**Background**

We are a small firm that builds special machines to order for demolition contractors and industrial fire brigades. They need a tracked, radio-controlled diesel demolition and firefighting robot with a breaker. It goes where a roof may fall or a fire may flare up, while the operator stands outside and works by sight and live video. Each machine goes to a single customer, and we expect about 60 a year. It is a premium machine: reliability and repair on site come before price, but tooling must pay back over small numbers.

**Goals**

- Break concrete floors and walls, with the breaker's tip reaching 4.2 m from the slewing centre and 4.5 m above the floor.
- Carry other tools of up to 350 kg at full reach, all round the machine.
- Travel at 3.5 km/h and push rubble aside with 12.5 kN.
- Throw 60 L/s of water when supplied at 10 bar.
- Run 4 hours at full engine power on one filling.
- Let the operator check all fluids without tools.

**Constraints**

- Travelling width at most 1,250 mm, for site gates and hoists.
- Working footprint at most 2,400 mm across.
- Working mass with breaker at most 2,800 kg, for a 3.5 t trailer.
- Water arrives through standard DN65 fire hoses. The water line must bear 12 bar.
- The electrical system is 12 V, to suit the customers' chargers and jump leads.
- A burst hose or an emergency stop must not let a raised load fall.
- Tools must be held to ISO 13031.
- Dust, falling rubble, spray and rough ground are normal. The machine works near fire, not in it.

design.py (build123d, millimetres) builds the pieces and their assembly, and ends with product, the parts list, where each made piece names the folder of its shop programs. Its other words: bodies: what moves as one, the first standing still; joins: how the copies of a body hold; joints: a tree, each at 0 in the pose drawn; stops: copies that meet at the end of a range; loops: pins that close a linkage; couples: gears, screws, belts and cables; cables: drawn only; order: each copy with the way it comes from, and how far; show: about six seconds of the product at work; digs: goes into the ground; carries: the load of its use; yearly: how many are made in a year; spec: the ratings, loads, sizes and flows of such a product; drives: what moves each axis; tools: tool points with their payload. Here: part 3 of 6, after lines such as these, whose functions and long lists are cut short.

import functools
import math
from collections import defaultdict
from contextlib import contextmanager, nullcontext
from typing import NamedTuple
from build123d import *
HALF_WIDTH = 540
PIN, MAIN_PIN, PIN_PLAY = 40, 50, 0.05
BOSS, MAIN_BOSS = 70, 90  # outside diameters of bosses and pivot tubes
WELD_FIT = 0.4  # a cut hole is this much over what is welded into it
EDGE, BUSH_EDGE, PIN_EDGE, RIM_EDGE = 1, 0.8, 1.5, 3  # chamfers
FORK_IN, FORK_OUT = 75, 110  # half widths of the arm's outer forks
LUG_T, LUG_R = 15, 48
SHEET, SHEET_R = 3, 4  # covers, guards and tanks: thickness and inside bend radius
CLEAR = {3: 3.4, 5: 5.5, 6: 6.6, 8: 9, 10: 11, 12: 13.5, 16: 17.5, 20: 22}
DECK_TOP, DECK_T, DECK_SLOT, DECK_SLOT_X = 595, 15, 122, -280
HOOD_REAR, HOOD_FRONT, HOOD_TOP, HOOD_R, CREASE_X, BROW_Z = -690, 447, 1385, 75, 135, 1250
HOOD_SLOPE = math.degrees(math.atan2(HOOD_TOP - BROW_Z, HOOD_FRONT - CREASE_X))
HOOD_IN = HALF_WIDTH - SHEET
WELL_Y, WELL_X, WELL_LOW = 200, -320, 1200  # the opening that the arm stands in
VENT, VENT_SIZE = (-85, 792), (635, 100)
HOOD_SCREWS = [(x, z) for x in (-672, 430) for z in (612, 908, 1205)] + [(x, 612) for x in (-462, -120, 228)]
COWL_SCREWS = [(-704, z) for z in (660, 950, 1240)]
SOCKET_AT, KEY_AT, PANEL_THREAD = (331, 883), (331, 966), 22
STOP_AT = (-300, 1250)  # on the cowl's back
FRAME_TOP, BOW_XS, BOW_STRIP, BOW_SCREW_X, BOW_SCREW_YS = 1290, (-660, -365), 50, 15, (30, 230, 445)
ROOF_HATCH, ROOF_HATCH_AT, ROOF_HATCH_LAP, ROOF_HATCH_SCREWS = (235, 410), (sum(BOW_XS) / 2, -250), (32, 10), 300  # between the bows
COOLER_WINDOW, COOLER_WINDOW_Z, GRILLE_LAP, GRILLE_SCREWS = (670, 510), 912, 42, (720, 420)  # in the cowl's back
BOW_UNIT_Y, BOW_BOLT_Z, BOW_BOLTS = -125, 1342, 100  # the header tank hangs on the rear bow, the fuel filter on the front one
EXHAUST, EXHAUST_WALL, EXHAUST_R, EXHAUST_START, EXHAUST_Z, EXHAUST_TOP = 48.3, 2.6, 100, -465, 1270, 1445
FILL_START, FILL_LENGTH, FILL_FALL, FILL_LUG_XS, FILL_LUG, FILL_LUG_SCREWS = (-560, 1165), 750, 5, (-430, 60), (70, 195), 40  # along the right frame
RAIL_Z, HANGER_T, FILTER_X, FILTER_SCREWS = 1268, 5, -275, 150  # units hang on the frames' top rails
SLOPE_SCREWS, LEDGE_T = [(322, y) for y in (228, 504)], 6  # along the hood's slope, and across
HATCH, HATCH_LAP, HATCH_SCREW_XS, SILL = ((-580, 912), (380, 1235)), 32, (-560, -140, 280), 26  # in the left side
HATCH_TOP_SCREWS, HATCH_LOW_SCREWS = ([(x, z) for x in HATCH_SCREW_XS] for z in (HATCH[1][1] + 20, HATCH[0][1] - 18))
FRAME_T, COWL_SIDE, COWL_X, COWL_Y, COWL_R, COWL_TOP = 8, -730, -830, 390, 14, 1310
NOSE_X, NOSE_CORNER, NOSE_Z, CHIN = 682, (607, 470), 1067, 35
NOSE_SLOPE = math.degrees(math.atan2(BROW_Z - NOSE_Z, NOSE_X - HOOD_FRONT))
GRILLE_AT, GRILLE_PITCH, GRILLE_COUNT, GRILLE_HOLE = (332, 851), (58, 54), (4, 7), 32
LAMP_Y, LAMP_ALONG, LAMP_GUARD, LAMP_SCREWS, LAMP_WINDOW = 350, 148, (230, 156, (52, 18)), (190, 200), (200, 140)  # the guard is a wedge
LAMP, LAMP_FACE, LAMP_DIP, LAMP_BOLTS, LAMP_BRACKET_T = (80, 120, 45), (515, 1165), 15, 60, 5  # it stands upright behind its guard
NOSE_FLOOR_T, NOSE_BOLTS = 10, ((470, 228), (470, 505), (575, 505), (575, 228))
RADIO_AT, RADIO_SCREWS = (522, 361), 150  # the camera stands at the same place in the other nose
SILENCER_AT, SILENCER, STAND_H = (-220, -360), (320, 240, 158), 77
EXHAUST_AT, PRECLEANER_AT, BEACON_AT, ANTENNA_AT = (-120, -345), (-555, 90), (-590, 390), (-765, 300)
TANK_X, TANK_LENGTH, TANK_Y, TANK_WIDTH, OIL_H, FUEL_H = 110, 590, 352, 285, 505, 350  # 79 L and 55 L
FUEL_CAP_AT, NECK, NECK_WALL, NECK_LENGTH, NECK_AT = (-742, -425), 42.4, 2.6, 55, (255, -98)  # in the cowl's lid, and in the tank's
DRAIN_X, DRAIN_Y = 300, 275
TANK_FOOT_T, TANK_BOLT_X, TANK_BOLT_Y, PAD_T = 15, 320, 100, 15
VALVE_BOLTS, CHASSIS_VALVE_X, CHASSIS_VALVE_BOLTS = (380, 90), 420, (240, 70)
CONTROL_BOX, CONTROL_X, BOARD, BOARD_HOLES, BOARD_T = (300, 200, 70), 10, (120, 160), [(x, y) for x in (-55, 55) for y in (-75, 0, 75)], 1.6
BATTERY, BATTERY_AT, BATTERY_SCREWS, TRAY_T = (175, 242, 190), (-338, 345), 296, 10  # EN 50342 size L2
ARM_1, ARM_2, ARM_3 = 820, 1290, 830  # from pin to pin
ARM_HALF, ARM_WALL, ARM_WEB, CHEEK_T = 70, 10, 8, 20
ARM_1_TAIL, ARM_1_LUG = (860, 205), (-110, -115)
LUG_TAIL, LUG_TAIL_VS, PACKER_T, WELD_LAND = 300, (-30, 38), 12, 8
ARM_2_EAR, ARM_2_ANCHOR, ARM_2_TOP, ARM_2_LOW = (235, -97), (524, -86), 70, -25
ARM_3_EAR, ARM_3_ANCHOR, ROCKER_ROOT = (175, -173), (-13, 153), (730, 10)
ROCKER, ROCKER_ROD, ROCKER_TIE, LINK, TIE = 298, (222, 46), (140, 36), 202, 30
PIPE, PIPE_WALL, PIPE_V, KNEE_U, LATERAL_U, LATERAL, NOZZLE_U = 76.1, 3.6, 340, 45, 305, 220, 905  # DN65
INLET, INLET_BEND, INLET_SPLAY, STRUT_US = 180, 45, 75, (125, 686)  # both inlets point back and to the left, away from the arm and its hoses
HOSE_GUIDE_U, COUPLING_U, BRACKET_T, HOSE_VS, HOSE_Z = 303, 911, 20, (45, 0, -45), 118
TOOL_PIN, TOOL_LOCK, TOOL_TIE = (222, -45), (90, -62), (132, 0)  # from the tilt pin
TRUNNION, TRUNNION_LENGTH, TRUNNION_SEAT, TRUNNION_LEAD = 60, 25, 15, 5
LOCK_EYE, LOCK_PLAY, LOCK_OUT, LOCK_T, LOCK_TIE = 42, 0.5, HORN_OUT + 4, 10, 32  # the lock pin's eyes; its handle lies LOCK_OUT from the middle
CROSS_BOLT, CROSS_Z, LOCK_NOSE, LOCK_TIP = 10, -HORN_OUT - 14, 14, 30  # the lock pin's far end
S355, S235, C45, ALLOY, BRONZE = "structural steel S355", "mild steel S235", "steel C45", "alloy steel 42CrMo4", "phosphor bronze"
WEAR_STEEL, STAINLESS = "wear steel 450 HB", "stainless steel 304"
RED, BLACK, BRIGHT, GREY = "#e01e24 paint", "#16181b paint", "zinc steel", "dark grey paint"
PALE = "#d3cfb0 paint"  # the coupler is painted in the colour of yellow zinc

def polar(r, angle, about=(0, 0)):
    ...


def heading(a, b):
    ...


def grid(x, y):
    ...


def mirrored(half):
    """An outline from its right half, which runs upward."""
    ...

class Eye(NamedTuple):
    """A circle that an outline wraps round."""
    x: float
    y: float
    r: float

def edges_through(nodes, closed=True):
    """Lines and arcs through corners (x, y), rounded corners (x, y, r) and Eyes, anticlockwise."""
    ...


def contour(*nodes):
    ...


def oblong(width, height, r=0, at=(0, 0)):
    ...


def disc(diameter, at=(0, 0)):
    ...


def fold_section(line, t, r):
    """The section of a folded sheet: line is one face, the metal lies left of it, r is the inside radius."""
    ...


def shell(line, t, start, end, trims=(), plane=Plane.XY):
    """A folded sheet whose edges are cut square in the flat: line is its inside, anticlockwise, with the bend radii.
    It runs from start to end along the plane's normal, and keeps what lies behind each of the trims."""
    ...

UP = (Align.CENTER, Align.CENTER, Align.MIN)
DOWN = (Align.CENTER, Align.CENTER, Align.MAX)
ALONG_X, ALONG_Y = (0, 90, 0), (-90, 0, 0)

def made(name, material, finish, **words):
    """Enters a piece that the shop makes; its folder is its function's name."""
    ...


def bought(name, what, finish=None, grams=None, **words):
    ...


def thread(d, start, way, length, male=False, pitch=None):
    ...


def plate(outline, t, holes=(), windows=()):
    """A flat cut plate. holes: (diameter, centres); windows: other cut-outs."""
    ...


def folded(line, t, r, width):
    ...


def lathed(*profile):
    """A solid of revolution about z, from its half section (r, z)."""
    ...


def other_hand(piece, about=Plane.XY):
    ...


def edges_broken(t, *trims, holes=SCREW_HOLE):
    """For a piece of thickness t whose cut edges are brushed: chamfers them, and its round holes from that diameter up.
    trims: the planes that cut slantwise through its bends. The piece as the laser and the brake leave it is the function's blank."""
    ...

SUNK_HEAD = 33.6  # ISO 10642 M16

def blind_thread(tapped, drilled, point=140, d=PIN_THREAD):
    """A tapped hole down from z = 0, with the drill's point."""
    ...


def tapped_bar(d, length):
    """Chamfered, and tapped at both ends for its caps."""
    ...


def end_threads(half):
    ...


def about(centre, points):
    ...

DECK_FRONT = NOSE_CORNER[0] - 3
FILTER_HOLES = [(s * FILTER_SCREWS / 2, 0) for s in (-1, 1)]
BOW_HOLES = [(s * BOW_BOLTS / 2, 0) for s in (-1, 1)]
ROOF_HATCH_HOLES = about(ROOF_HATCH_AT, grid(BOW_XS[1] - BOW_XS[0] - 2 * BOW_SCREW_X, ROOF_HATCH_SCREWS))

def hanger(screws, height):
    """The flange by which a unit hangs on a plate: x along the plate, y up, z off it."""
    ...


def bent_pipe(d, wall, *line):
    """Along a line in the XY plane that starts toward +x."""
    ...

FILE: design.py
EXHAUST_LINE = [(EXHAUST_START, EXHAUST_Z), (EXHAUST_AT[0], EXHAUST_Z, EXHAUST_R), (EXHAUST_AT[0], EXHAUST_TOP)]


@made("Exhaust pipe", STAINLESS, "stainless steel")
def make_exhaust_pipe():
    """Stays on the frame when the hood comes off; it ends above the roof, where the silencer is clamped on. Its lagging is left out"""
    return bent_pipe(EXHAUST, EXHAUST_WALL, *EXHAUST_LINE)


@made("Exhaust lug", STAINLESS, "stainless steel")
def make_exhaust_lug():
    pipe_at = (0, EXHAUST_Z - BOW_BOLT_Z)
    outline = contour(Eye(*pipe_at, EXHAUST / 2 + 12), *(Eye(*at, 14) for at in reversed(BOW_HOLES)))
    return plate(outline, HANGER_T, [(CLEAR[8], BOW_HOLES), (EXHAUST + WELD_FIT, [pipe_at])])


@bought("Battery", "starter battery 12 V 60 Ah", "black plastic", 15000)
def make_battery():
    with BuildPart() as part:
        extrude(oblong(*BATTERY[:2], 8), amount=BATTERY[2], dir=(0, 0, 1))
        with Locations((60, -90, BATTERY[2]), (60, 90, BATTERY[2])):
            Cylinder(9, 18, align=UP)
    return part.part


def hat(width, height, brim, length):
    """A strip folded to a hat, standing on y = 0; width and height are inside."""
    half = [(-width / 2 - brim, 0), (-width / 2, 0), (-width / 2, height)]
    return folded([*half, *((-x, y) for x, y in reversed(half))], SHEET, SHEET_R, length)


@made("Battery tray", S235, BLACK)
def make_battery_tray():
    screws = [(0, -BATTERY_SCREWS / 2), (0, BATTERY_SCREWS / 2)]
    return plate(oblong(BATTERY[0] + 30, BATTERY_SCREWS + 30, 15), TRAY_T, [(8, screws)], [oblong(BATTERY[0] + 0.6, BATTERY[1] + 0.6, 8)])


BATTERY_PAD, PAD_SQUEEZE = 10, 1.8


@bought("Battery pad", "self-adhesive rubber strip 200 x 36 x 10", "black rubber", 90, material="rubber EPDM")
def make_battery_pad():
    return plate(oblong(36, 200), BATTERY_PAD)


@made("Battery strap", S235, BLACK)
def make_battery_strap():
    with BuildPart() as part:
        add(hat(BATTERY[1] + 10, BATTERY[2] + BATTERY_PAD - PAD_SQUEEZE - TRAY_T, 36, 40))
        with Locations((-BATTERY_SCREWS / 2, 0, 0), (BATTERY_SCREWS / 2, 0, 0)):
            Cylinder(CLEAR[8] / 2, 4 * SHEET, rotation=ALONG_Y, mode=Mode.SUBTRACT)
    return part.part


# ---------------------------------------------------------------- tanks and valves
FILLER, FILLER_H, FILLER_SINK = 50, 45, 12
FILLER_AT, RETURN_AT, SENDER_AT, RETURN_H = (220, 85), (130, -70), (255, 0), 55  # on the lids: along the tank, and to the left
OUTLET, FUEL_OUTLET, SOCKET, SOCKET_Y, SOCKET_DROP = 34, 12, 28, 90, 45
PORT, CLEAN_OUT, CLEAN_OUT_AT, SIGHT_AT, LEVEL_SWITCH_AT = 34, 170, (0, 400), (200, 440), (-200, 345)  # along the oil tank's outer side, and up
BAFFLE_X, BAFFLE_H = 60, 330


def tank_tub(height, drain):
    """Bottom and one side; drain: its place across the tank."""
    half = TANK_WIDTH / 2
    with BuildPart() as part:
        add(folded([(-half, height), (-half, 0), (half - SHEET, 0)], SHEET, SHEET_R, TANK_LENGTH))
        with Locations((drain, 0, DRAIN_X - TANK_X)):
            Cylinder((PORT + WELD_FIT) / 2, 3 * SHEET, rotation=ALONG_Y, mode=Mode.SUBTRACT)
    return part.part


def tank_lid(height, *holes, side=()):
    """Top and the other side; holes: (diameter, (along, across)); side: (diameter, (along, up))."""
    half, top = TANK_WIDTH / 2, height + SHEET
    with BuildPart() as part:
        add(folded([(half, 0), (half, top), (-half, top)], SHEET, SHEET_R, TANK_LENGTH))
        for diameter, (along, across) in holes:
            with Locations((across, top, along)):
                Cylinder((diameter + WELD_FIT) / 2, 3 * SHEET, rotation=ALONG_Y, mode=Mode.SUBTRACT)
        for diameter, (along, up) in side:
            with Locations((half, up, along)):
                Cylinder((diameter + WELD_FIT) / 2, 3 * SHEET, rotation=ALONG_X, mode=Mode.SUBTRACT)
    return part.part


def tank_end(height, *holes):
    half = TANK_WIDTH / 2 - SHEET
    return plate(contour(*mirrored([(half, SHEET, SHEET_R + 0.5), (half, height, SHEET_R + 0.5)])), SHEET, holes)


@made("Oil tank tub", S235, BLACK)
def make_oil_tank_tub():
    return tank_tub(OIL_H, DRAIN_Y - TANK_Y)


@made("Fuel tank tub", S235, BLACK)
def make_fuel_tank_tub():
    return tank_tub(FUEL_H, TANK_Y - DRAIN_Y)


@made("Oil tank front", S235, BLACK)
def make_oil_tank_front():
    return tank_end(OIL_H)


@made("Oil tank back", S235, BLACK)
def make_oil_tank_back():
    return tank_end(OIL_H, (OUTLET + WELD_FIT, [(0, OIL_H / 2)]), (SOCKET + WELD_FIT, [(-SOCKET_Y, OIL_H - SOCKET_DROP)]))


@made("Fuel tank front", S235, BLACK)
def make_fuel_tank_front():
    return tank_end(FUEL_H)


@made("Fuel tank back", S235, BLACK)
def make_fuel_tank_back():
    return tank_end(FUEL_H, (FUEL_OUTLET + WELD_FIT, [(0, FUEL_H - SOCKET_DROP)]), (SOCKET + WELD_FIT, [(SOCKET_Y, FUEL_H - SOCKET_DROP)]))


@made("Oil tank lid", S235, BLACK)
def make_oil_tank_lid():
    return tank_lid(OIL_H, (FILLER, FILLER_AT), (OUTLET, RETURN_AT), side=[(CLEAN_OUT, CLEAN_OUT_AT), (PORT, SIGHT_AT), (PORT, LEVEL_SWITCH_AT)])


@made("Fuel tank lid", S235, BLACK)
def make_fuel_tank_lid():
    return tank_lid(FUEL_H, (PORT, SENDER_AT), (NECK, NECK_AT))


@made("Oil tank baffle", S235, BLACK)
def make_oil_tank_baffle():
    """Between return and suction; the tank drains past its corners."""
    half = TANK_WIDTH / 2 - SHEET
    return plate(contour(*mirrored([(half - 30, SHEET), (half, SHEET + 30), (half, BAFFLE_H)])), SHEET)


def fuel_tube(length):
    with BuildPart() as part:
        with BuildSketch():
            Circle(NECK / 2)
            Circle(NECK / 2 - NECK_WALL, mode=Mode.SUBTRACT)
        extrude(amount=length)
    return part.part


@made("Fuel neck", S235, BLACK)
def make_fuel_neck():
    """One under the filler and one on the tank; a short hose joins each to the fill pipe."""
    return fuel_tube(NECK_LENGTH)


@made("Fill pipe", S235, BLACK)
def make_fill_pipe():
    """Takes the fuel past the engine, above its belt."""
    return fuel_tube(FILL_LENGTH)


@made("Fill pipe lug", S235, BLACK)
def make_fill_pipe_lug():
    return plate(oblong(*FILL_LUG, 10, (0, 15 - FILL_LUG[1] / 2)), HANGER_T, [(CLEAR[8], [(s * FILL_LUG_SCREWS / 2, 0) for s in (-1, 1)])])


def weld_in_port(out, inward=5, stem=5):
    """A socket with what is screwed into it; z points out of the tank."""
    with BuildPart() as part:
        add(lathed((0, -inward), (stem, -inward), (stem, -4), (PORT / 2, -4), (PORT / 2, out - 6), (0, out - 6)))
        with BuildSketch(Plane.XY.offset(out - 6)):
            RegularPolygon(12, 6, major_radius=False)
        extrude(amount=6)
    return part.part


@bought("Tank drain", "weld-in boss 34 with magnetic plug and seal", BLACK, 110, material=S235)
def make_tank_drain():
    return weld_in_port(TANK_FOOT_T - 1)


@bought("Sight glass", "weld-in boss 34 with oil level sight glass", BRIGHT, 120, material=S235)
def make_sight_glass():
    return weld_in_port(16)


@bought("Oil level switch", "weld-in boss 34 with float switch 12 V, two-pole plug", BRIGHT, 180, material=S235)
def make_oil_level_switch():
    return weld_in_port(16, 80, 9)


@bought("Fuel level sender", "weld-in boss 34 with tubular level sender 10 to 180 ohm, two-pole plug", BRIGHT, 350, material=S235)
def make_fuel_level_sender():
    return weld_in_port(16, FUEL_H - 20, 10)


@bought("Clean-out cover", "weld-in clean-out ring 170 with bolted cover and NBR gasket", BLACK, 2400, material=S235)
def make_clean_out_cover():
    r = CLEAN_OUT / 2
    with BuildPart() as part:
        add(lathed((r - 5, -6), (r, -6), (r, 0), (r + 15, 0), (r + 15, 15), (0, 15), (0, 10), (r - 5, 10)))
        with BuildSketch(Plane.XY.offset(15)):
            with PolarLocations(r + 5, 6):
                RegularPolygon(6.5, 6, major_radius=False)
        extrude(amount=5)
    return part.part


@made("Tank foot", S235, BLACK)
def make_tank_foot():
    return plate(oblong(66, 2 * TANK_BOLT_Y + 50, 6, (-18, 0)), TANK_FOOT_T, [(CLEAR[12], [(0, -TANK_BOLT_Y), (0, TANK_BOLT_Y)])])


@made("Tank pad", S235, BLACK)
def make_tank_pad():
    return plate(oblong(40, VALVE_BOLTS[1] + 60, 5), PAD_T, [(12, [(0, -VALVE_BOLTS[1] / 2), (0, VALVE_BOLTS[1] / 2)])])


@bought("Filler", "weld-in filler neck 50 with breather cap", BLACK, 450, material=S235)
def make_filler():
    bore = (NECK + WELD_FIT) / 2
    return lathed((bore, -FILLER_SINK), (FILLER / 2, -FILLER_SINK), (FILLER / 2, 22), (37, 22), (37, FILLER_H, 6), (0, FILLER_H), (0, 36), (bore, 36))


@bought("Tank outlet", "weld-in suction port 34 with dip pipe and strainer", BLACK, 620, material=S235)
def make_tank_outlet():
    """Leaves the tank above the battery, and draws from its floor."""
    return bent_pipe(OUTLET, 2.5, (-30, 0), (80, 0, 45), (80, 30 - OIL_H / 2))


@bought("Tank return", "weld-in return elbow 34 with drop pipe", BLACK, 900, material=S235)
def make_tank_return():
    """Ends under the oil."""
    return bent_pipe(OUTLET, 2.5, (-60, RETURN_H), (0, RETURN_H, 45), (0, 130 - OIL_H))


@bought("Tank socket", "weld-in socket 28 with tee fitting", BLACK, 120, material=S235)
def make_tank_socket():
    return lathed((5, -6), (SOCKET / 2, -6), (SOCKET / 2, 20), (5, 20))


@bought("Fuel outlet", "weld-in fuel pick-up 12 with dip pipe and strainer", BLACK, 130, material=S235)
def make_fuel_outlet():
    """Leaves the tank at the top, so that a broken line doesn't empty it."""
    return bent_pipe(FUEL_OUTLET, 1.5, (-30, 0), (50, 0, 25), (50, 20 + SOCKET_DROP - FUEL_H))


FILTER, FILTER_DROP, FILTER_OUT, FILTER_HEAD = 128, 210, 72, (110, 44)


@bought("Return filter", "spin-on return filter 100 L/min, 10 micron, with bypass and blockage switch", "aluminium", 2300)
def make_return_filter():
    """Hangs behind the service hatch; its canister is spun off downward."""
    with BuildPart() as part:
        add(hanger(FILTER_HOLES, FILTER_HEAD[1] - 8))
        extrude(oblong(*FILTER_HEAD, 8), amount=FILTER_OUT + FILTER_HEAD[0] / 2, dir=(0, 0, 1))
        with Locations(Pos(0, 0, FILTER_OUT) * Rot(*ALONG_Y)):
            add(lathed((0, -FILTER_DROP), (FILTER / 2, -FILTER_DROP, 15), (FILTER / 2, -36, 4), (50, -36), (50, 0), (0, 0)))
    return part.part


VALVE_SECTION, VALVE_H = 40, 120
ELBOWS, ELBOW_SIZE = ((30, 14), (-30, 42)), 24  # a section's two ports: across the valve, and above it


def valve_bank(sections, way):
    """The sections and their coils, rising along z (way 1) or hanging (-1)."""
    length = sections * VALVE_SECTION
    blocks = [Pos(0, 0, way * VALVE_H / 2) * Solid.make_box(length + 16, 110, VALVE_H, Plane((-length / 2 - 8, -55, -VALVE_H / 2)))]
    return blocks + [Solid.make_cylinder(17, 230, Plane(((k + 0.5) * VALVE_SECTION - length / 2, -115, way * 60), z_dir=(0, 1, 0))) for k in range(sections)]


@bought("Main valve", "load-sensing proportional valve bank, 8 sections, 16 coils 12 V 1.2 A, tool relief 170 bar, carry-over and second-speed pilot valve", GREY, 38000)
def make_main_valve():
    with BuildPart() as part:
        Box(VALVE_BOLTS[0] + 36, VALVE_BOLTS[1] + 36, 16, align=UP)
        add(valve_bank(8, 1))
        for y, height in ELBOWS:
            with Locations((0, y, VALVE_H)), GridLocations(VALVE_SECTION, 1, 8, 1):
                Box(ELBOW_SIZE, ELBOW_SIZE, height + ELBOW_SIZE / 2, align=UP)
        with Locations(*grid(*VALVE_BOLTS)):
            Cylinder(CLEAR[12] / 2, 16, align=UP, mode=Mode.SUBTRACT)
    return part.part


@bought("Chassis valve", "load-sensing solenoid valve bank, 5 sections, 10 coils 12 V 1.2 A", GREY, 22000,
        threads=[thread(12, (x, y, 0), (0, 0, -1), 24) for x, y in grid(*CHASSIS_VALVE_BOLTS)])
def make_chassis_valve():
    with BuildPart() as part:
        Box(CHASSIS_VALVE_BOLTS[0] + 36, CHASSIS_VALVE_BOLTS[1] + 36, 30, align=DOWN)
        add(valve_bank(5, -1))
        with Locations(*grid(*CHASSIS_VALVE_BOLTS)):
            Cylinder(6, 24, align=DOWN, mode=Mode.SUBTRACT)
    return part.part


# ---------------------------------------------------------------- electrics
ENCLOSURE = "die-cast enclosure 300 x 200 x 75, IP66, with vent, glands and mounting feet"
BOX_WALL, BOARD_Z, BOARD_XS = 4, 14, (-66, 66)
LID_SCREWS = grid(CONTROL_BOX[0] - 16, CONTROL_BOX[1] - 16)
BOX_BOLTS = grid(CONTROL_BOX[0] + 40, VALVE_BOLTS[1])
BOARD_SCREWS = [p for x in BOARD_XS for p in about((x, 0), BOARD_HOLES)]
GLAND_XS, GLAND_Z = (-100, -60, -20, 20, 60, 100), 45


@bought("Control box", ENCLOSURE, "aluminium", 2100, threads=[thread(3, (x, y, BOARD_Z), (0, 0, -1), 9) for x, y in BOARD_SCREWS]
        + [thread(5, (x, y, CONTROL_BOX[2]), (0, 0, -1), 12) for x, y in LID_SCREWS])
def make_control_box():
    length, width, height = CONTROL_BOX
    with BuildPart() as part:
        Box(length + 70, VALVE_BOLTS[1] + 36, 16, align=UP)
        extrude(oblong(length, width, 8), amount=height, dir=(0, 0, 1))
        extrude(Pos(0, 0, BOX_WALL) * oblong(length - 2 * BOX_WALL, width - 2 * BOX_WALL, 30), amount=height, dir=(0, 0, 1), mode=Mode.SUBTRACT)
        with Locations(*BOARD_SCREWS):
            Cylinder(3.5, BOARD_Z, align=UP)
        with Locations(*((x, y, BOARD_Z) for x, y in BOARD_SCREWS)):
            Cylinder(1.5, 9, align=DOWN, mode=Mode.SUBTRACT)
        with Locations(*((x, y, height) for x, y in LID_SCREWS)):
            Cylinder(2.5, 12, align=DOWN, mode=Mode.SUBTRACT)
        with Locations(*BOX_BOLTS):
            Cylinder(CLEAR[12] / 2, 16, align=UP, mode=Mode.SUBTRACT)
        with Locations(*((x, -width / 2 - 6, GLAND_Z) for x in GLAND_XS)):
            Cylinder(13, 16, rotation=ALONG_Y)
            Cylinder(7, 24, rotation=ALONG_Y, mode=Mode.SUBTRACT)
    return part.part


@bought("Control box lid", ENCLOSURE, "aluminium", 750)
def make_control_box_lid():
    return plate(oblong(*CONTROL_BOX[:2], 8), 5, [(CLEAR[5], LID_SCREWS)])

@made("Valve driver board", "FR4", "green plastic")
def make_valve_driver_board():
    with BuildPart() as part:
        with BuildSketch():
            Rectangle(*BOARD)
            with Locations(*BOARD_HOLES):
                Circle(1.6, mode=Mode.SUBTRACT)
        extrude(amount=BOARD_T)
    return part.part


def footed(part_size):
    """A 3 mm foot with two screw holes."""
    return Pos(0, 0, SHEET / 2) * plate(oblong(part_size, RADIO_SCREWS + 24, 8), SHEET, [(CLEAR[8], [(0, -RADIO_SCREWS / 2), (0, RADIO_SCREWS / 2)])])


@bought("Radio receiver", "radio remote receiver 12 V with CAN, video transmitter and monitored stop relay, IP67, outside antenna", "yellow plastic", 1400)
def make_radio_receiver():
    with BuildPart() as part:
        add(footed(70))
        extrude(oblong(66, 120, 10), amount=190, dir=(0, 0, 1))
    return part.part


@bought("Fuse box", "fuse and relay box 12 V, IP67: main fuse 80 A, branch fuses 5 to 30 A, stop contactor 40 A, relays for starter, glow plugs, fans, lights, nozzle and second speed", "black plastic", 900)
def make_fuse_box():
    with BuildPart() as part:
        add(footed(90))
        extrude(oblong(86, 120, 10), amount=110, dir=(0, 0, 1))
    return part.part


CAMERA_Z = GRILLE_AT[1] + GRILLE_PITCH[1] * 3 - DECK_TOP - NOSE_FLOOR_T


@bought("Camera", "video camera 12 V 3 W on a post, IP68", "black plastic", 900)
def make_camera():
    with BuildPart() as part:
        add(footed(70))
        Cylinder(14, CAMERA_Z, align=UP)
        with Locations((-30, 0, CAMERA_Z)):
            Cylinder(26, 150, rotation=ALONG_X, align=UP)
            Cylinder(14, 180, rotation=ALONG_X, align=UP)
    return part.part


PANEL = [thread(PANEL_THREAD, (0, 0, 0), (0, 0, -1), 16, male=True, pitch=1)]
PANEL_STEM = ((0, -32), (9, -32), (9, -16), (PANEL_THREAD / 2, -16), (PANEL_THREAD / 2, 0))


@bought("Stop button", "emergency stop button 22 mm, two contacts 12 V 10 A", "red plastic", 70, threads=PANEL)
def make_stop_button():
    return lathed(*PANEL_STEM, (15, 0), (15, 10), (10, 10), (10, 18), (20, 18), (20, 30, 6), (0, 30))


@bought("Key switch", "key switch 22 mm, 12 V 30 A", "chrome", 70, threads=PANEL)
def make_key_switch():
    return lathed(*PANEL_STEM, (15, 0), (14, 7), (7, 7), (7, 14), (0, 14))


@bought("Tether socket", "socket for the wired CAN remote, with spring flap", "black plastic", 90, threads=PANEL)
def make_tether_socket():
    with BuildPart() as part:
        add(lathed(*PANEL_STEM, (24, 0), (24, 22, 4), (0, 22)))
        extrude(oblong(58, 66, 8), amount=5, dir=(0, 0, 1))
        with Locations((0, 26, 14)):
            Box(44, 16, 20)
    return part.part


@bought("Panel nut", "panel nut M22 x 1", "black plastic", 4, threads=[thread(PANEL_THREAD, (0, 0, 0), (0, 0, 1), 6, pitch=1)])
def make_panel_nut():
    return plate_nut(27, PANEL_THREAD, 6)


def plate_nut(flats, d, height):
    with BuildPart() as part:
        with BuildSketch():
            RegularPolygon(flats / 2, 6, major_radius=False)
            Circle(d / 2, mode=Mode.SUBTRACT)
        extrude(amount=height)
    return part.part


@bought("Antenna", "stub antenna for radio and video, 22 mm mount", "black plastic", 120, threads=PANEL)
def make_antenna():
    return lathed(*PANEL_STEM, (18, 0), (18, 20), (8, 35), (6, 130, 4), (0, 130))


# ---------------------------------------------------------------- hood
ROOF_IN = HOOD_TOP - SHEET
SLOPE = Pos(CREASE_X, 0, ROOF_IN) * Rot(0, HOOD_SLOPE, 0)  # the underside of the hood's sloping front
ROOF_SCREWS = 84  # between the two screws of each unit on the roof
STAND_AT, SILENCER_SCREWS = (SILENCER_AT[0] - 50, SILENCER_AT[1]), [(BOW_XS[1] + BOW_SCREW_X, -y) for y in BOW_SCREW_YS[1:]]


def screw_pair(at, angle=0):
    return [polar(s * ROOF_SCREWS / 2, angle, at) for s in (-1, 1)]


def bow_screws(hand):
    return [(x + s * BOW_SCREW_X, hand * y) for x, s in zip(BOW_XS, (-1, 1)) for y in BOW_SCREW_YS]


def hatch_outline(lap):
    (rear, low), (front, top) = HATCH
    return contour((rear - lap, low - lap, 15), (front + lap / 2, low - lap, 15), (front + lap / 2, top - 40 + lap, 15), (295, top + lap, 30), (rear - lap, top + lap, 15))


def hood_side(hand, side_holes, roof_holes, windows=(), roof_windows=()):
    """Side and half the roof in one sheet; hand is 1 on the left and -1 on the right."""
    line = [(hand * HOOD_IN, DECK_TOP), (hand * HOOD_IN, ROOF_IN, HOOD_R - SHEET), (0, ROOF_IN)]
    wall = Plane((0, hand * HOOD_IN, 0), x_dir=(1, 0, 0), z_dir=(0, -1, 0))
    with BuildPart() as part:
        add(shell(line, SHEET, HOOD_REAR, HOOD_FRONT, [Plane(SLOPE)], Plane.YZ))
        for cut in [oblong(1000, 2 * WELL_Y, 10, (WELL_X + 500, 0)), *roof_windows]:
            extrude(Pos(0, 0, ROOF_IN) * cut, amount=2 * SHEET, both=True, mode=Mode.SUBTRACT)
        for cut in [oblong(*VENT_SIZE, 22, VENT), *windows, *(disc(d, at) for d, centres in [(CLEAR[8], HOOD_SCREWS), *side_holes] for at in centres)]:
            extrude(wall * cut, amount=2 * SHEET, both=True, mode=Mode.SUBTRACT)
        for d, centres in [(CLEAR[8], bow_screws(hand)), *roof_holes]:
            with Locations(*((x, y, ROOF_IN) for x, y in centres)):
                Cylinder(d / 2, 4 * SHEET, mode=Mode.SUBTRACT)
    return part.part


@made("Right hood side", S235, RED)
@edges_broken(SHEET, Plane(SLOPE))
def make_right_hood_side():
    roof = [(CLEAR[8], ROOF_HATCH_HOLES), (EXHAUST + 18, [EXHAUST_AT])]
    return hood_side(-1, [(PANEL_THREAD + 0.4, [SOCKET_AT, KEY_AT])], roof, roof_windows=[oblong(*ROOF_HATCH, 20, ROOF_HATCH_AT)])


@made("Left hood side", S235, RED)
@edges_broken(SHEET, Plane(SLOPE))
def make_left_hood_side():
    roof = [(CLEAR[8], screw_pair(BEACON_AT, 90) + screw_pair(PRECLEANER_AT, 90)), (16, [BEACON_AT]), (58, [PRECLEANER_AT])]
    return hood_side(1, [(CLEAR[8], HATCH_TOP_SCREWS + HATCH_LOW_SCREWS)], roof, [hatch_outline(0)])


@made("Hatch sill", S235, RED)
def make_hatch_sill():
    """Stiffens the opening's lower edge, and takes the hatch's lower screws."""
    first, middle, last = HATCH_LOW_SCREWS
    return plate(oblong(last[0] - first[0] + 2 * SILL, SILL, 5, middle), FRAME_T, [(8, HATCH_LOW_SCREWS)])


@made("Service hatch", S235, RED)
def make_service_hatch():
    """Over the oil tank's filler and sight glass, the slew gearbox's bottle, the return filter, the battery, the fuses and the air cleaner."""
    return plate(hatch_outline(HATCH_LAP), SHEET, [(CLEAR[8], HATCH_TOP_SCREWS + HATCH_LOW_SCREWS)])


@made("Roof hatch", S235, RED)
def make_roof_hatch():
    """Over the coolant cap, the engine's oil filler and dipstick, the fuel filter with its cock, the belt and the exhaust's clamps."""
    return plate(oblong(*(size + 2 * lap for size, lap in zip(ROOF_HATCH, ROOF_HATCH_LAP)), 15, ROOF_HATCH_AT), SHEET, [(CLEAR[8], ROOF_HATCH_HOLES)])


@made("Hood slope", S235, RED)
@edges_broken(SHEET)
def make_hood_slope():
    """Flat; its corner follows the cut through the hood's rounded shoulder."""
    r, length = HOOD_R - SHEET, (HOOD_FRONT - CREASE_X) / math.cos(math.radians(HOOD_SLOPE)) - 1.5
    run = r / math.sin(math.radians(HOOD_SLOPE))
    with BuildPart() as part:
        with BuildSketch():
            with BuildLine():
                EllipticalCenterArc((run, HOOD_IN - r), run, r, 90, arc_size=90)
                Polyline((0, HOOD_IN - r), (0, WELL_Y), (length, WELL_Y), (length, HALF_WIDTH), (run + 6, HALF_WIDTH), (run, HOOD_IN))
            make_face()
            with Locations(*SLOPE_SCREWS):
                Circle(CLEAR[8] / 2, mode=Mode.SUBTRACT)
        extrude(amount=SHEET / 2, both=True)
    return part.part


@made("Well wall", S235, RED)
@edges_broken(SHEET)
def make_well_wall():
    front = HOOD_FRONT - 2
    return plate(contour((WELL_X, WELL_LOW), (front, WELL_LOW), (front, ROOF_IN - (front - CREASE_X) * math.tan(math.radians(HOOD_SLOPE))), (CREASE_X, ROOF_IN), (WELL_X, ROOF_IN)), SHEET)


@made("Well back", S235, RED)
def make_well_back():
    return plate(oblong(WELL_Y + SHEET, ROOF_IN - WELL_LOW), SHEET)


@made("Vent baffle", S235, BLACK)
def make_vent_baffle():
    """Stands behind the long slot; the air goes round its open ends."""
    return hat(VENT_SIZE[1] + 24, 22, 22, VENT_SIZE[0] + 80)


@bought("Silencer", "stainless exhaust silencer with heat shield, foot, rain cap and slit inlet 48.3 with band clamp", "stainless steel", 8500)
def make_silencer():
    length, width, height = SILENCER
    middle = STAND_H + height / 2
    octagon = contour(*mirrored([(width / 2 - 75, -height / 2, 15), (width / 2, -38, 15), (width / 2, 38, 15), (width / 2 - 75, height / 2, 15)]))
    with BuildPart() as part:
        extrude(Plane((*SILENCER_AT, middle), x_dir=(0, 1, 0), z_dir=(1, 0, 0)) * octagon, amount=length / 2, both=True)
        with Locations((SILENCER_AT[0] + length / 2, SILENCER_AT[1], middle)):
            Cylinder(48, 8, rotation=ALONG_X)
            with Locations((0, -80, 0), (0, 80, 0)):
                Cylinder(5, 6, rotation=ALONG_X)
        with Locations(*((SILENCER_AT[0] + x, SILENCER_AT[1] + y, middle + z) for x in (-125, 0, 125) for y in (-width / 2, width / 2) for z in (-20, 20))):
            Cylinder(5, 6, rotation=ALONG_Y)  # the heat shield's screws
        with Locations(STAND_AT):
            Box(130, 110, STAND_H + 5, align=UP)
        extrude(contour(Eye(*SILENCER_SCREWS[0], 11), Eye(*SILENCER_SCREWS[1], 11), (STAND_AT[0], STAND_AT[1] - 55), (STAND_AT[0], STAND_AT[1] + 55)), amount=HANGER_T, dir=(0, 0, 1))
        with Locations((*EXHAUST_AT, 12)):
            Cylinder(26.5, STAND_H, align=UP)
            with Locations((0, 0, 18)):
                Cylinder(28.5, 24)  # the band clamp, and its screw
                with Locations((32, 0, 0)):
                    Cylinder(7, 44, rotation=ALONG_Y)
            Cylinder((EXHAUST + 0.3) / 2, STAND_H - 12, align=UP, mode=Mode.SUBTRACT)
        with Locations((SILENCER_AT[0] - length / 2 + 45, SILENCER_AT[1], middle)):
            Cylinder(24, height / 2 + 28, align=UP)
        with Locations((SILENCER_AT[0] - length / 2 + 45, SILENCER_AT[1], STAND_H + height + 24)):
            Cylinder(38, 8, align=UP)
        with Locations(*SILENCER_SCREWS):
            Cylinder(CLEAR[8] / 2, HANGER_T, align=UP, mode=Mode.SUBTRACT)
    return part.part


ROOF_THREADS = [thread(8, (x, y, 0), (0, 0, 1), 12) for x, y in screw_pair((0, 0))]


def roof_unit(*profile):
    with BuildPart() as part:
        add(lathed(*profile))
        with Locations(*screw_pair((0, 0))):
            Cylinder(4, 12, align=UP, mode=Mode.SUBTRACT)
    return part.part


@bought("Pre-cleaner", "cyclone air pre-cleaner 50 mm", "black plastic", 600, threads=ROOF_THREADS)
def make_pre_cleaner():
    return roof_unit((0, -25), (27, -25), (27, 0), (52, 0), (52, 14), (32, 14), (32, 35), (80, 42), (85, 100, 8), (55, 118, 20), (0, 118))


@bought("Beacon", "flashing beacon 12 V 10 W", "red plastic", 350, threads=ROOF_THREADS)
def make_beacon():
    return roof_unit((0, 0), (52, 0), (52, 14), (30, 14), (30, 32), (48, 36), (48, 75), (45, 77), (42, 162, 32), (0, 162))


# ---------------------------------------------------------------- noses and cowl
NOSE_IN = NOSE_X - SHEET
NOSE_PLAN = [(HOOD_FRONT, WELL_Y + SHEET), (NOSE_IN, WELL_Y + SHEET, 10), (NOSE_IN, NOSE_CORNER[1] - 1, 10), (NOSE_CORNER[0] - 1, HOOD_IN, 10), (HOOD_FRONT, HOOD_IN)]
NOSE_TOP = Pos(HOOD_FRONT, 0, BROW_Z - SHEET) * Rot(0, NOSE_SLOPE, 0)
CHIN_X = NOSE_CORNER[0] + 8
CHIN_SLOPE = heading((CHIN_X, 0), (NOSE_X, CHIN))
NOSE_CHIN = Pos(CHIN_X, 0, DECK_TOP) * Rot(0, -CHIN_SLOPE, 0)


@made("Left nose", S235, BLACK)
@edges_broken(SHEET, Plane(NOSE_TOP), Plane(NOSE_CHIN))
def make_left_nose():
    with BuildPart() as part:
        add(shell(NOSE_PLAN, SHEET, DECK_TOP, BROW_Z, [Plane(NOSE_TOP), Plane(NOSE_CHIN * Rot(180, 0, 0))]))
        with BuildSketch(Plane((NOSE_IN, *GRILLE_AT), x_dir=(0, 1, 0), z_dir=(1, 0, 0))):
            with GridLocations(*GRILLE_PITCH, *GRILLE_COUNT):
                Circle(GRILLE_HOLE / 2)
        with BuildSketch(Plane((NOSE_X - 75, WELL_Y, GRILLE_AT[1]), x_dir=(1, 0, 0), z_dir=(0, -1, 0))):
            with GridLocations(*GRILLE_PITCH, 1, GRILLE_COUNT[1]):
                Circle(GRILLE_HOLE / 2)
        extrude(amount=2 * SHEET, both=True, mode=Mode.SUBTRACT)
    return part.part


@made("Right nose", S235, BLACK)
@edges_broken(SHEET, Plane(NOSE_TOP), Plane(NOSE_CHIN))
def make_right_nose():
    return other_hand(make_left_nose.blank(), Plane.XZ)


LAMP_HOLES = about((LAMP_ALONG, LAMP_Y), grid(*LAMP_SCREWS))


@made("Nose top", S235, BLACK)
@edges_broken(SHEET)
def make_nose_top():
    outline = contour(*(((p[0] - HOOD_FRONT) / math.cos(math.radians(NOSE_SLOPE)), p[1], *(14 for _ in p[2:])) for p in NOSE_PLAN))
    return plate(outline, SHEET, [(CLEAR[8], LAMP_HOLES)], [oblong(*LAMP_WINDOW, 10, (LAMP_ALONG, LAMP_Y))])


@made("Nose chin", S235, BLACK)
@edges_broken(SHEET)
def make_nose_chin():
    length, low = (NOSE_IN - CHIN_X) / math.cos(math.radians(CHIN_SLOPE)), WELL_Y + SHEET
    return plate(contour((0, low), (length, low, 14), (length, NOSE_CORNER[1] - 1.5, 12), (0, HOOD_IN - 9.5)), SHEET)


@made("Nose floor", S235, BLACK)
def make_nose_floor():
    outline = contour((HOOD_FRONT, WELL_Y + SHEET), (DECK_FRONT - 4, WELL_Y + SHEET), (DECK_FRONT - 4, HOOD_IN), (HOOD_FRONT, HOOD_IN))
    return plate(outline, NOSE_FLOOR_T, [(8, [*NOSE_BOLTS, *about(RADIO_AT, [(0, -RADIO_SCREWS / 2), (0, RADIO_SCREWS / 2)])])])


LEDGE_YS, LEDGE_REACH, LEDGE_LAP = (WELL_Y + 12, HOOD_IN - 17), 45, 22


@made("Nose ledge", S235, BLACK)
def make_nose_ledge():
    """Welded under the nose's top; the hood's slope lies on it. Its x runs down that slope."""
    length = (HOOD_FRONT - CREASE_X) / math.cos(math.radians(HOOD_SLOPE))
    line = [polar(LEDGE_LAP, HOOD_SLOPE - NOSE_SLOPE, (length, 0)), (length, 0), (length - LEDGE_REACH, 0)]
    with BuildPart() as part:
        extrude(Plane.XZ.offset(-LEDGE_YS[0]) * fold_section(line, LEDGE_T, 8), amount=LEDGE_YS[1] - LEDGE_YS[0], dir=(0, 1, 0))
        with Locations(*SLOPE_SCREWS):
            Cylinder(4, 3 * LEDGE_T, mode=Mode.SUBTRACT)
    return part.part


@made("Lamp guard", S235, BLACK)
def make_lamp_guard():
    """A hat whose crown is steeper than its brims, which lie on y = 0; z runs down the nose."""
    length, width, (high, low) = LAMP_GUARD
    wall, bend, half = width / 2, SHEET + SHEET_R, length / 2
    crown = Plane((0, (high + low) / 2, 0), x_dir=(1, 0, 0), z_dir=(0, low - high, length))
    edge = lambda z: crown.from_local_coords((0, -SHEET_R - 1, z))
    with BuildPart() as part:
        extrude(crown * fold_section([(-wall, -SHEET_R - 1), (-wall, 0), (wall, 0), (wall, -SHEET_R - 1)], SHEET, SHEET_R), amount=half, both=True)
        extrude(fold_section([(wall, bend + 1), (wall, 0), (wall + 34, 0)], SHEET, SHEET_R), amount=half, both=True)
        extrude(Plane((wall, 0, 0), x_dir=(0, 1, 0), z_dir=(1, 0, 0)) * contour((bend + 1, -half), (edge(-half).Y, edge(-half).Z), (edge(half).Y, edge(half).Z), (bend + 1, half)), amount=SHEET, dir=(1, 0, 0))
        mirror(about=Plane.YZ)
        with BuildSketch(Plane(crown.origin, x_dir=(1, 0, 0), z_dir=crown.y_dir)):
            with GridLocations(1, 26, 1, 8):
                RectangleRounded(width - 26, 21, 4)
        with BuildSketch(Plane.XZ):
            with GridLocations(*LAMP_SCREWS[::-1], 2, 2):
                Circle(CLEAR[8] / 2)
        extrude(amount=SHEET + 0.5, both=True, mode=Mode.SUBTRACT)
    return part.part


LAMP_AT = Pos(LAMP_FACE[0], 0, LAMP_FACE[1]) * Rot(0, 90 + LAMP_DIP, 0)  # z along the beam, x down
LAMP_HOLE_YS = [(0, -LAMP_BOLTS / 2), (0, LAMP_BOLTS / 2)]


@made("Lamp bracket", S235, BLACK)
def make_lamp_bracket():
    """Hangs from the nose's top, behind the lamp."""
    under = Plane(NOSE_TOP)
    rise = -under.to_local_coords((LAMP_AT * Pos(0, 0, -LAMP[2])).position).Z / math.cos(math.radians(NOSE_SLOPE - LAMP_DIP))
    return plate(contour((-rise, -LAMP[1] / 2), (22, -LAMP[1] / 2, 15), (22, LAMP[1] / 2, 15), (-rise, LAMP[1] / 2)), LAMP_BRACKET_T, [(CLEAR[8], LAMP_HOLE_YS)])


@bought("Work light", "LED work light 12 V 27 W, 70 degree flood, die-cast housing, IP67", "dark grey paint", 650, material="aluminium A380",
        threads=[thread(8, (x, y, -LAMP[2]), (0, 0, 1), 14) for x, y in LAMP_HOLE_YS])
def make_work_light():
    with BuildPart() as part:
        extrude(oblong(*LAMP[:2], 12), amount=LAMP[2], dir=(0, 0, -1))
        with GridLocations(24, 34, 3, 3):
            Cylinder(10, 3, align=DOWN, mode=Mode.SUBTRACT)  # reflectors
        with Locations(*((x, y, -LAMP[2]) for x, y in LAMP_HOLE_YS)):
            Cylinder(4, 14, align=UP, mode=Mode.SUBTRACT)
    return part.part


COWL_HALF = [(HOOD_REAR, HOOD_IN), (COWL_SIDE, HOOD_IN, COWL_R), (COWL_X + SHEET, COWL_Y, COWL_R)]
COWL_PLAN = [*COWL_HALF, *((p[0], -p[1], *p[2:]) for p in reversed(COWL_HALF))]


@made("Cowl", S235, BLACK)
@edges_broken(SHEET)
def make_cowl():
    with BuildPart() as part:
        add(shell(COWL_PLAN, SHEET, DECK_TOP, COWL_TOP))
        with BuildSketch(Plane.YZ.offset(COWL_X)):
            with Locations((0, COOLER_WINDOW_Z)):
                RectangleRounded(*COOLER_WINDOW, 20)
                with Locations(*grid(*GRILLE_SCREWS)):
                    Circle(CLEAR[8] / 2)
            with Locations(STOP_AT):
                Circle(PANEL_THREAD / 2 + 0.2)
        extrude(amount=2 * SHEET, both=True, mode=Mode.SUBTRACT)
        with Locations(*((x, 0, z) for x, z in COWL_SCREWS)):
            Cylinder(CLEAR[8] / 2, 3 * HALF_WIDTH, rotation=ALONG_Y, mode=Mode.SUBTRACT)
    return part.part


@made("Cooler grille", S235, BLACK)
@edges_broken(SHEET)
def make_cooler_grille():
    """Comes off by hand, to blow the cooler's core out."""
    with BuildSketch() as slots:
        with GridLocations(1, 275, 1, 2):
            with GridLocations(225, 22, 3, 10):
                SlotOverall(210, 11)
    outline = oblong(COOLER_WINDOW[0] + 2 * GRILLE_LAP, COOLER_WINDOW[1] + GRILLE_LAP, 15)
    return plate(outline, SHEET, [(CLEAR[8], grid(*GRILLE_SCREWS))], [slots.sketch])


@made("Cowl lid", S235, BLACK)
@edges_broken(SHEET)
def make_cowl_lid():
    return plate(contour(*COWL_PLAN), SHEET, [(PANEL_THREAD + 0.4, [ANTENNA_AT]), (FILLER + WELD_FIT, [FUEL_CAP_AT])])


@made("Cowl brow", S235, BLACK)
@edges_broken(SHEET)
def make_cowl_brow():
    return plate(contour(*mirrored([(HOOD_IN, COWL_TOP), (HOOD_IN, ROOF_IN, HOOD_R - 2 * SHEET)])), SHEET)


# ---------------------------------------------------------------- first arm section
ARM_INSIDE = ARM_HALF - ARM_WALL
MAIN_HOLE, HOLE = MAIN_BOSS + WELD_FIT, BOSS + WELD_FIT
WEB_R = 18


@made("Arm 1 side", S355, RED)
@edges_broken(ARM_WALL)
def make_arm_1_side():
    outline = contour(Eye(0, 0, 72), (411, -105, 200), (700, -20, 150), Eye(ARM_1, 0, 64), (868, 100, 100), Eye(*ARM_1_TAIL, 58), (640, 168, 300), (330, 88, 400))
    return plate(outline, ARM_WALL, [(MAIN_HOLE, [(0, 0), (ARM_1, 0), ARM_1_TAIL])])


@made("Arm 1 front", S355, RED)
def make_arm_1_front():
    return folded([(70, -52), (420, -60), (760, 8)], ARM_WEB, WEB_R, 2 * ARM_INSIDE)


@made("Arm 1 back", S355, RED)
def make_arm_1_back():
    return folded([(772, 30), (740, 138), (640, 138), (330, 74), (70, 60)], ARM_WEB, WEB_R, 2 * ARM_INSIDE)


@made("Arm 1 lug", S355, RED)
def make_arm_1_lug():
    """Its tail is lapped onto the inside of the side plate, and takes the boom cylinder's moment off the tube."""
    low, high = LUG_TAIL_VS
    outline = contour(Eye(*ARM_1_LUG, LUG_R), (30, -56, 40), (62, low, 40), (LUG_TAIL, low, 12), (LUG_TAIL, high, 12), (58, high, 30), Eye(0, 0, 58))
    return plate(outline, LUG_T, [(MAIN_HOLE, [(0, 0)]), (HOLE, [ARM_1_LUG])])


@made("Lug packer", S355, RED)
def make_lug_packer():
    low, high, end = LUG_TAIL_VS[0] - WELD_LAND, LUG_TAIL_VS[1] + WELD_LAND, LUG_TAIL + WELD_LAND
    return plate(contour(Eye(0, 0, 58 + WELD_LAND - 1), (63, low, 15), (end, low, 15), (end, high, 15), (60, high, 15)), PACKER_T, [(MAIN_HOLE, [(0, 0)])])


# ---------------------------------------------------------------- second arm section and water cannon
ARM_2_INSIDE = FORK_IN - ARM_WALL
ARM_2_BELLY = ((312, -132), (455, -128))


@made("Arm 2 side", S355, RED)
@edges_broken(ARM_WALL)
def make_arm_2_side():
    edge = ARM_2_TOP + 6
    outline = contour((92, -52, 15), (165, -70, 60), Eye(*ARM_2_EAR, 52), Eye(*ARM_2_ANCHOR, 52), (680, -98, 300), (1040, -80, 80), (1170, 15, 20), (1170, edge), (92, edge))
    return plate(outline, ARM_WALL, [(HOLE, [ARM_2_EAR, ARM_2_ANCHOR])])


@made("Arm 2 top", S355, RED)
@edges_broken(ARM_WEB)
def make_arm_2_top():
    return plate(oblong(1060, 2 * ARM_2_INSIDE, 0, (630, 0)), ARM_WEB)


@made("Arm 2 bottom", S355, RED)
@edges_broken(ARM_WEB)
def make_arm_2_bottom():
    up = ARM_2_TOP - ARM_WEB
    return folded([(104, up), (104, ARM_2_LOW), (1110, ARM_2_LOW), (1110, up)], ARM_WEB, WEB_R, 2 * ARM_2_INSIDE)


@made("Arm 2 belly", S355, RED)
def make_arm_2_belly():
    return plate(oblong(math.dist(*ARM_2_BELLY), 2 * ARM_2_INSIDE), ARM_WEB)


@made("Root cheek", S355, RED)
@edges_broken(CHEEK_T)
def make_root_cheek():
    return plate(contour(Eye(0, 0, 72), (150, -48, 60), Eye(225, 10, 45)), CHEEK_T, [(MAIN_HOLE, [(0, 0)])], [contour(Eye(125, 6, 12), Eye(195, 10, 12))])


@made("Tip cheek", S355, RED)
@edges_broken(CHEEK_T)
def make_tip_cheek():
    return plate(contour(Eye(-230, 14, 45), Eye(0, 0, 66)), CHEEK_T, [(MAIN_HOLE, [(0, 0)])])


SHIELD_V, SHIELD_US, POST_T = 112, (885, 1085), 20


@made("Coupling shield", S355, RED)
def make_coupling_shield():
    return plate(oblong(280, 220, 20), 6)


@made("Shield post", S355, RED)
def make_shield_post():
    return plate(oblong(40, SHIELD_V - ARM_2_TOP), POST_T)


@made("Pipe strut", S355, RED)
def make_pipe_strut():
    return plate(oblong(36, PIPE_V - PIPE / 2 - ARM_2_TOP), POST_T)


GUIDE_ROD, GUIDE_R = 12, 20
GUIDE_BAR, GUIDE_SCREWS, GUIDE_POST, GUIDE_OUT, GUIDE_TAPPED, GUIDE_DRILLED = (32, 6), [(0, -66), (0, 66)], 20, 62, 16, 20


@made("Guide post", S235, RED, threads=[thread(8, (0, 0, GUIDE_OUT), (0, 0, -1), GUIDE_TAPPED)])
def make_guide_post():
    with BuildPart() as part:
        Cylinder(GUIDE_POST / 2, GUIDE_OUT, align=UP)
        with Locations((0, 0, GUIDE_OUT)):
            add(blind_thread(GUIDE_TAPPED, GUIDE_DRILLED, 118, 8), mode=Mode.SUBTRACT)
    return part.part


@made("Hose guide", S235, RED)
def make_hose_guide():
    """A flat bar over the three hoses, screwed to two posts."""
    width, t = GUIDE_BAR
    return plate(oblong(width, math.dist(*GUIDE_SCREWS) + width, 10), t, [(CLEAR[8], GUIDE_SCREWS)])


TIP_LOOP_U, TIP_LOOP = 1235, ((FORK_IN + CHEEK_T, 5), (160, 5), (160, 92), (FORK_IN + CHEEK_T / 2, 92), (FORK_IN + CHEEK_T / 2, 64.6))  # out from the middle, and up


@made("Tip hose loop", S235, RED)
def make_tip_hose_loop():
    """From a tip cheek's side round to its edge; the tilt cylinder's hose runs through it."""
    start, *corners, end = TIP_LOOP
    with BuildPart() as part:
        with BuildSketch(Plane.YZ.offset(start[0])):
            with Locations((start[1], 0)):
                Circle(GUIDE_ROD / 2)
        sweep(path=Wire(edges_through([start, *((*corner, GUIDE_R) for corner in corners), end], closed=False)))
    return part.part


@made("Coupling bracket", S355, RED)
def make_coupling_bracket():
    outline = contour(*mirrored([(72, 0), (72, HOSE_Z - FORK_IN + 28, 15)]))
    return plate(outline, BRACKET_T, [(20, [(v, HOSE_Z - FORK_IN) for v in HOSE_VS])])


COUPLING_BACK, COUPLING_FRONT, FERRULE, FERRULE_NUT = 35, 105, 62, 11


@bought("Hose coupling", "flat-face quick coupling ISO 16028, 1/2 inch, bulkhead thread M20", BRIGHT, 420, threads=[thread(20, (0, 0, 0), (0, 0, -1), COUPLING_BACK, male=True)])
def make_hose_coupling():
    return lathed((4, -COUPLING_BACK), (10, -COUPLING_BACK), (10, 0), (16, 0), (16, 14), (13, 16), (13, 30), (18, 32), (18, 68), (14, 70), (14, COUPLING_FRONT), (4, COUPLING_FRONT))


@bought("Hose ferrule", "crimped hose end with swivel nut M20", BRIGHT, 110, threads=[thread(20, (0, 0, -FERRULE_NUT), (0, 0, 1), FERRULE_NUT)])
def make_hose_ferrule():
    """It seats on z = 0."""
    with BuildPart() as part:
        add(lathed((4, 0), (11, 0), (11, 20), (14, 22), (14, FERRULE), (4, FERRULE)))
        with BuildSketch(Plane.XY.offset(-FERRULE_NUT)):
            RegularPolygon(13.5, 6, major_radius=False)
            Circle(10, mode=Mode.SUBTRACT)
        extrude(amount=FERRULE_NUT + 9)
    return part.part


@bought("Dust cap", "dust cap for a 1/2 inch coupling, on its cord", "red plastic", 20)
def make_dust_cap():
    return lathed((0, -46), (22, -46, 6), (22, -14, 8), (5, -8), (4, 0), (0, 0))


def pipe(length, mitre=0.0):
    """Along +z from the origin, where the mitre's plane crosses the axis; the short side is on -y."""
    with BuildPart() as part:
        with BuildSketch(Plane.XY.offset(length)):
            Circle(PIPE / 2)
            Circle(PIPE / 2 - PIPE_WALL, mode=Mode.SUBTRACT)
        extrude(amount=-length - PIPE * (mitre > 0))
        if mitre:
            split(bisect_by=Plane((0, 0, 0), z_dir=(0, math.sin(math.radians(mitre)), math.cos(math.radians(mitre)))))
    return part.part


NIPPLE_LENGTH, NOZZLE_THREAD, NOZZLE_SEAT = 70, 75.2, 28  # G 2 1/2
LOWER_PIPE, UPPER_PIPE = LATERAL_U - LATERAL / 2 - KNEE_U, NOZZLE_U + NOZZLE_SEAT - NIPPLE_LENGTH - LATERAL_U - LATERAL / 2


@made("Inlet pipe", S235, RED)
def make_inlet_pipe():
    return pipe(INLET, INLET_BEND / 2)


@made("Lower pipe", S235, RED)
def make_lower_pipe():
    return pipe(LOWER_PIPE, INLET_BEND / 2)


@made("Upper pipe", S235, RED)
def make_upper_pipe():
    return pipe(UPPER_PIPE)


BRANCH = Rot(180 - INLET_BEND, 0, 0)


@bought("Pipe lateral", "butt-weld 45 degree lateral tee DN65", RED, 2200, material=S235)
def make_pipe_lateral():
    with BuildPart() as part:
        for r, mode in ((PIPE / 2, Mode.ADD), (PIPE / 2 - PIPE_WALL, Mode.SUBTRACT)):
            Cylinder(r, LATERAL, mode=mode)
            with Locations(BRANCH):
                Cylinder(r - 1, INLET, align=UP, mode=mode)
    return part.part


@bought("Water coupling", "fire hose coupling DN65 with check flap, weld-on, yellow zinc", "brass", 900, material=S235)
def make_water_coupling():
    return lathed((32, 0), (PIPE / 2, 0), (PIPE / 2, 14), (44, 16), (44, 30), (40, 30), (40, 42), (32, 42))


@bought("Capped water coupling", "fire hose coupling DN65 with blank cap, weld-on, yellow zinc", "brass", 1200, material=S235)
def make_capped_water_coupling():
    return lathed((32, 0), (PIPE / 2, 0), (PIPE / 2, 14), (44, 16), (44, 42, 4), (0, 42), (0, 34), (32, 34))


@bought("Nozzle nipple", "weld nipple DN65 with parallel pipe thread", RED, 450, material=S235, threads=[thread(NOZZLE_THREAD, (0, 0, NIPPLE_LENGTH), (0, 0, -1), NOZZLE_SEAT + 4, male=True, pitch=2.309)])
def make_nozzle_nipple():
    return lathed((33, 0), (PIPE / 2 + 2, 0), (PIPE / 2 + 2, NIPPLE_LENGTH - NOZZLE_SEAT - 4), (NOZZLE_THREAD / 2, NIPPLE_LENGTH - NOZZLE_SEAT - 4), (NOZZLE_THREAD / 2, NIPPLE_LENGTH), (33, NIPPLE_LENGTH))


@bought("Water nozzle", "jet and fog monitor nozzle 80 L/s, DN65 parallel pipe thread, with 12 V pattern actuator", "black plastic", 5500,
        threads=[thread(NOZZLE_THREAD, (0, 0, 0), (0, 0, 1), NOZZLE_SEAT, pitch=2.309)])
def make_water_nozzle():
    with BuildPart() as part:
        add(lathed((NOZZLE_THREAD / 2, 0), (50, 0), (52, 30), (47, 34), (56, 90), (72, 95), (72, 135), (76, 138), (78, 215), (88, 222), (90, 255, 4), (74, 255), (60, 215),
                   (34, 205), (24, 225), (24, 150), (33, 60), (33, NOZZLE_SEAT), (NOZZLE_THREAD / 2, NOZZLE_SEAT)))
        add(lathed((0, 140), (5, 140), (5, 226), (36, 240), (36, 246), (0, 250)))  # the baffle, on a spider
        with Locations((0, 0, 150)):
            Box(56, 4, 20)
        with Locations((0, -88, 150)):
            Cylinder(22, 120)  # the actuator
    return part.part


# ---------------------------------------------------------------- third arm section and tool linkage
ARM_3_TOP, ARM_3_LOW, ARM_3_THROAT = 68, -48, ((268, -150), (380, -52))


@made("Arm 3 side", S355, RED)
@edges_broken(ARM_WALL)
def make_arm_3_side():
    outline = contour(Eye(0, 0, 76), (78, -100, 70), Eye(*ARM_3_EAR, 55), (375, -58, 190), Eye(ARM_3, 0, 50), (715, 76, 120), (160, 76, 200), Eye(*ARM_3_ANCHOR, 52))
    return plate(outline, ARM_WALL, [(MAIN_HOLE, [(0, 0)]), (HOLE, [ARM_3_EAR, ARM_3_ANCHOR, ROCKER_ROOT, (ARM_3, 0)])])


@made("Arm 3 top", S355, RED)
@edges_broken(ARM_WEB)
def make_arm_3_top():
    return plate(oblong(720, 2 * ARM_INSIDE, 0, (340, 0)), ARM_WEB)


@made("Arm 3 bottom", S355, RED)
@edges_broken(ARM_WEB)
def make_arm_3_bottom():
    return plate(oblong(740, 2 * ARM_INSIDE, 0, (410, 0)), ARM_WEB)


@made("Arm 3 throat", S355, RED)
def make_arm_3_throat():
    return plate(oblong(math.dist(*ARM_3_THROAT), 2 * ARM_INSIDE), ARM_WEB)


@made("Rocker", S355, RED)
@edges_broken(CHEEK_T)
def make_rocker():
    outline = contour(Eye(0, 0, LUG_R), (85, 32, 70), (205, -8, 100), Eye(ROCKER, 0, LUG_R), Eye(*ROCKER_ROD, LUG_R), (105, 96, 200))
    return plate(outline, CHEEK_T, [(HOLE, [(0, 0), ROCKER_ROD, (ROCKER, 0)])])


@made("Rocker tie", S355, RED)
def make_rocker_tie():
    with BuildPart() as part:
        Cylinder(TIE / 2, 2 * FORK_IN)
    return part.part


@made("Link post", S355, RED)
def make_link_post():
    with BuildPart() as part:
        with BuildSketch():
            with Locations((LINK / 2, 0)):
                Rectangle(LINK - 50, 48)
            with Locations((0, 0), (LINK, 0)):
                Circle(HOLE / 2, mode=Mode.SUBTRACT)
        extrude(amount=40, both=True)
    return part.part


# ---------------------------------------------------------------- quick coupler
# The head stays pinned to the arm and the link; each tool has an adapter with two horns. To pick a tool up, the head's front trunnions
# are run into the front hooks, and the head is tilted down until the rear trunnions lie in the cradles. The lock pin is then pushed
# through both horns and both head plates, so the tool is held by form and not by friction (ISO 13031). Two things keep the pin in,
# each by itself: its handle is screwed to the head's tie, and a cross bolt with a lock nut goes through its far end.
# The tilt cylinder's 17 kN m put 64 kN on each end of the pin: 51 MPa in shear, 265 in bending, 80 in its eyes.
PIN_LINE = heading((0, 0), TOOL_PIN)
LOCK_END = CROSS_Z - CROSS_BOLT - LOCK_NOSE
UNHOOK_ANGLE, UNHOOK_SLIDE = 45, 50  # with the lock pin drawn, the head tilts so far and backs out


@made("Coupler head plate", S355, PALE)
@edges_broken(CHEEK_T)
def make_coupler_head_plate():
    outline = contour(Eye(0, 0, 45), Eye(*TOOL_LOCK, LOCK_EYE), Eye(*TOOL_PIN, 52), Eye(*TOOL_TIE, 32), (78, 20, 60))
    return plate(outline, CHEEK_T, [(HOLE, [(0, 0), TOOL_PIN]), (LOCK_TIE + WELD_FIT, [TOOL_TIE]), (PIN + LOCK_PLAY, [TOOL_LOCK])])


@made("Coupler tie", S355, PALE, threads=end_threads(LOCK_OUT))
def make_coupler_tie():
    """Joins the head plates; the lock pin's handle is screwed to either end."""
    return tapped_bar(LOCK_TIE, 2 * LOCK_OUT)


@made("Trunnion", ALLOY, BRIGHT)
def make_trunnion():
    """A cup on each end of the head's pins. It holds the pin, and its cone leads the head in between the horns' caps."""
    r, bore, screw, top = TRUNNION / 2, PIN / 2, CLEAR[16] / 2, TRUNNION_LENGTH
    return lathed((bore, EDGE), (bore + EDGE, 0), (r - EDGE, 0), (r, EDGE), (r, top - TRUNNION_LEAD), (r - TRUNNION_LEAD, top), (SUNK_HEAD / 2, top),
                  (screw, top - SUNK_HEAD / 2 + screw), (screw, TRUNNION_SEAT), (bore, TRUNNION_SEAT))
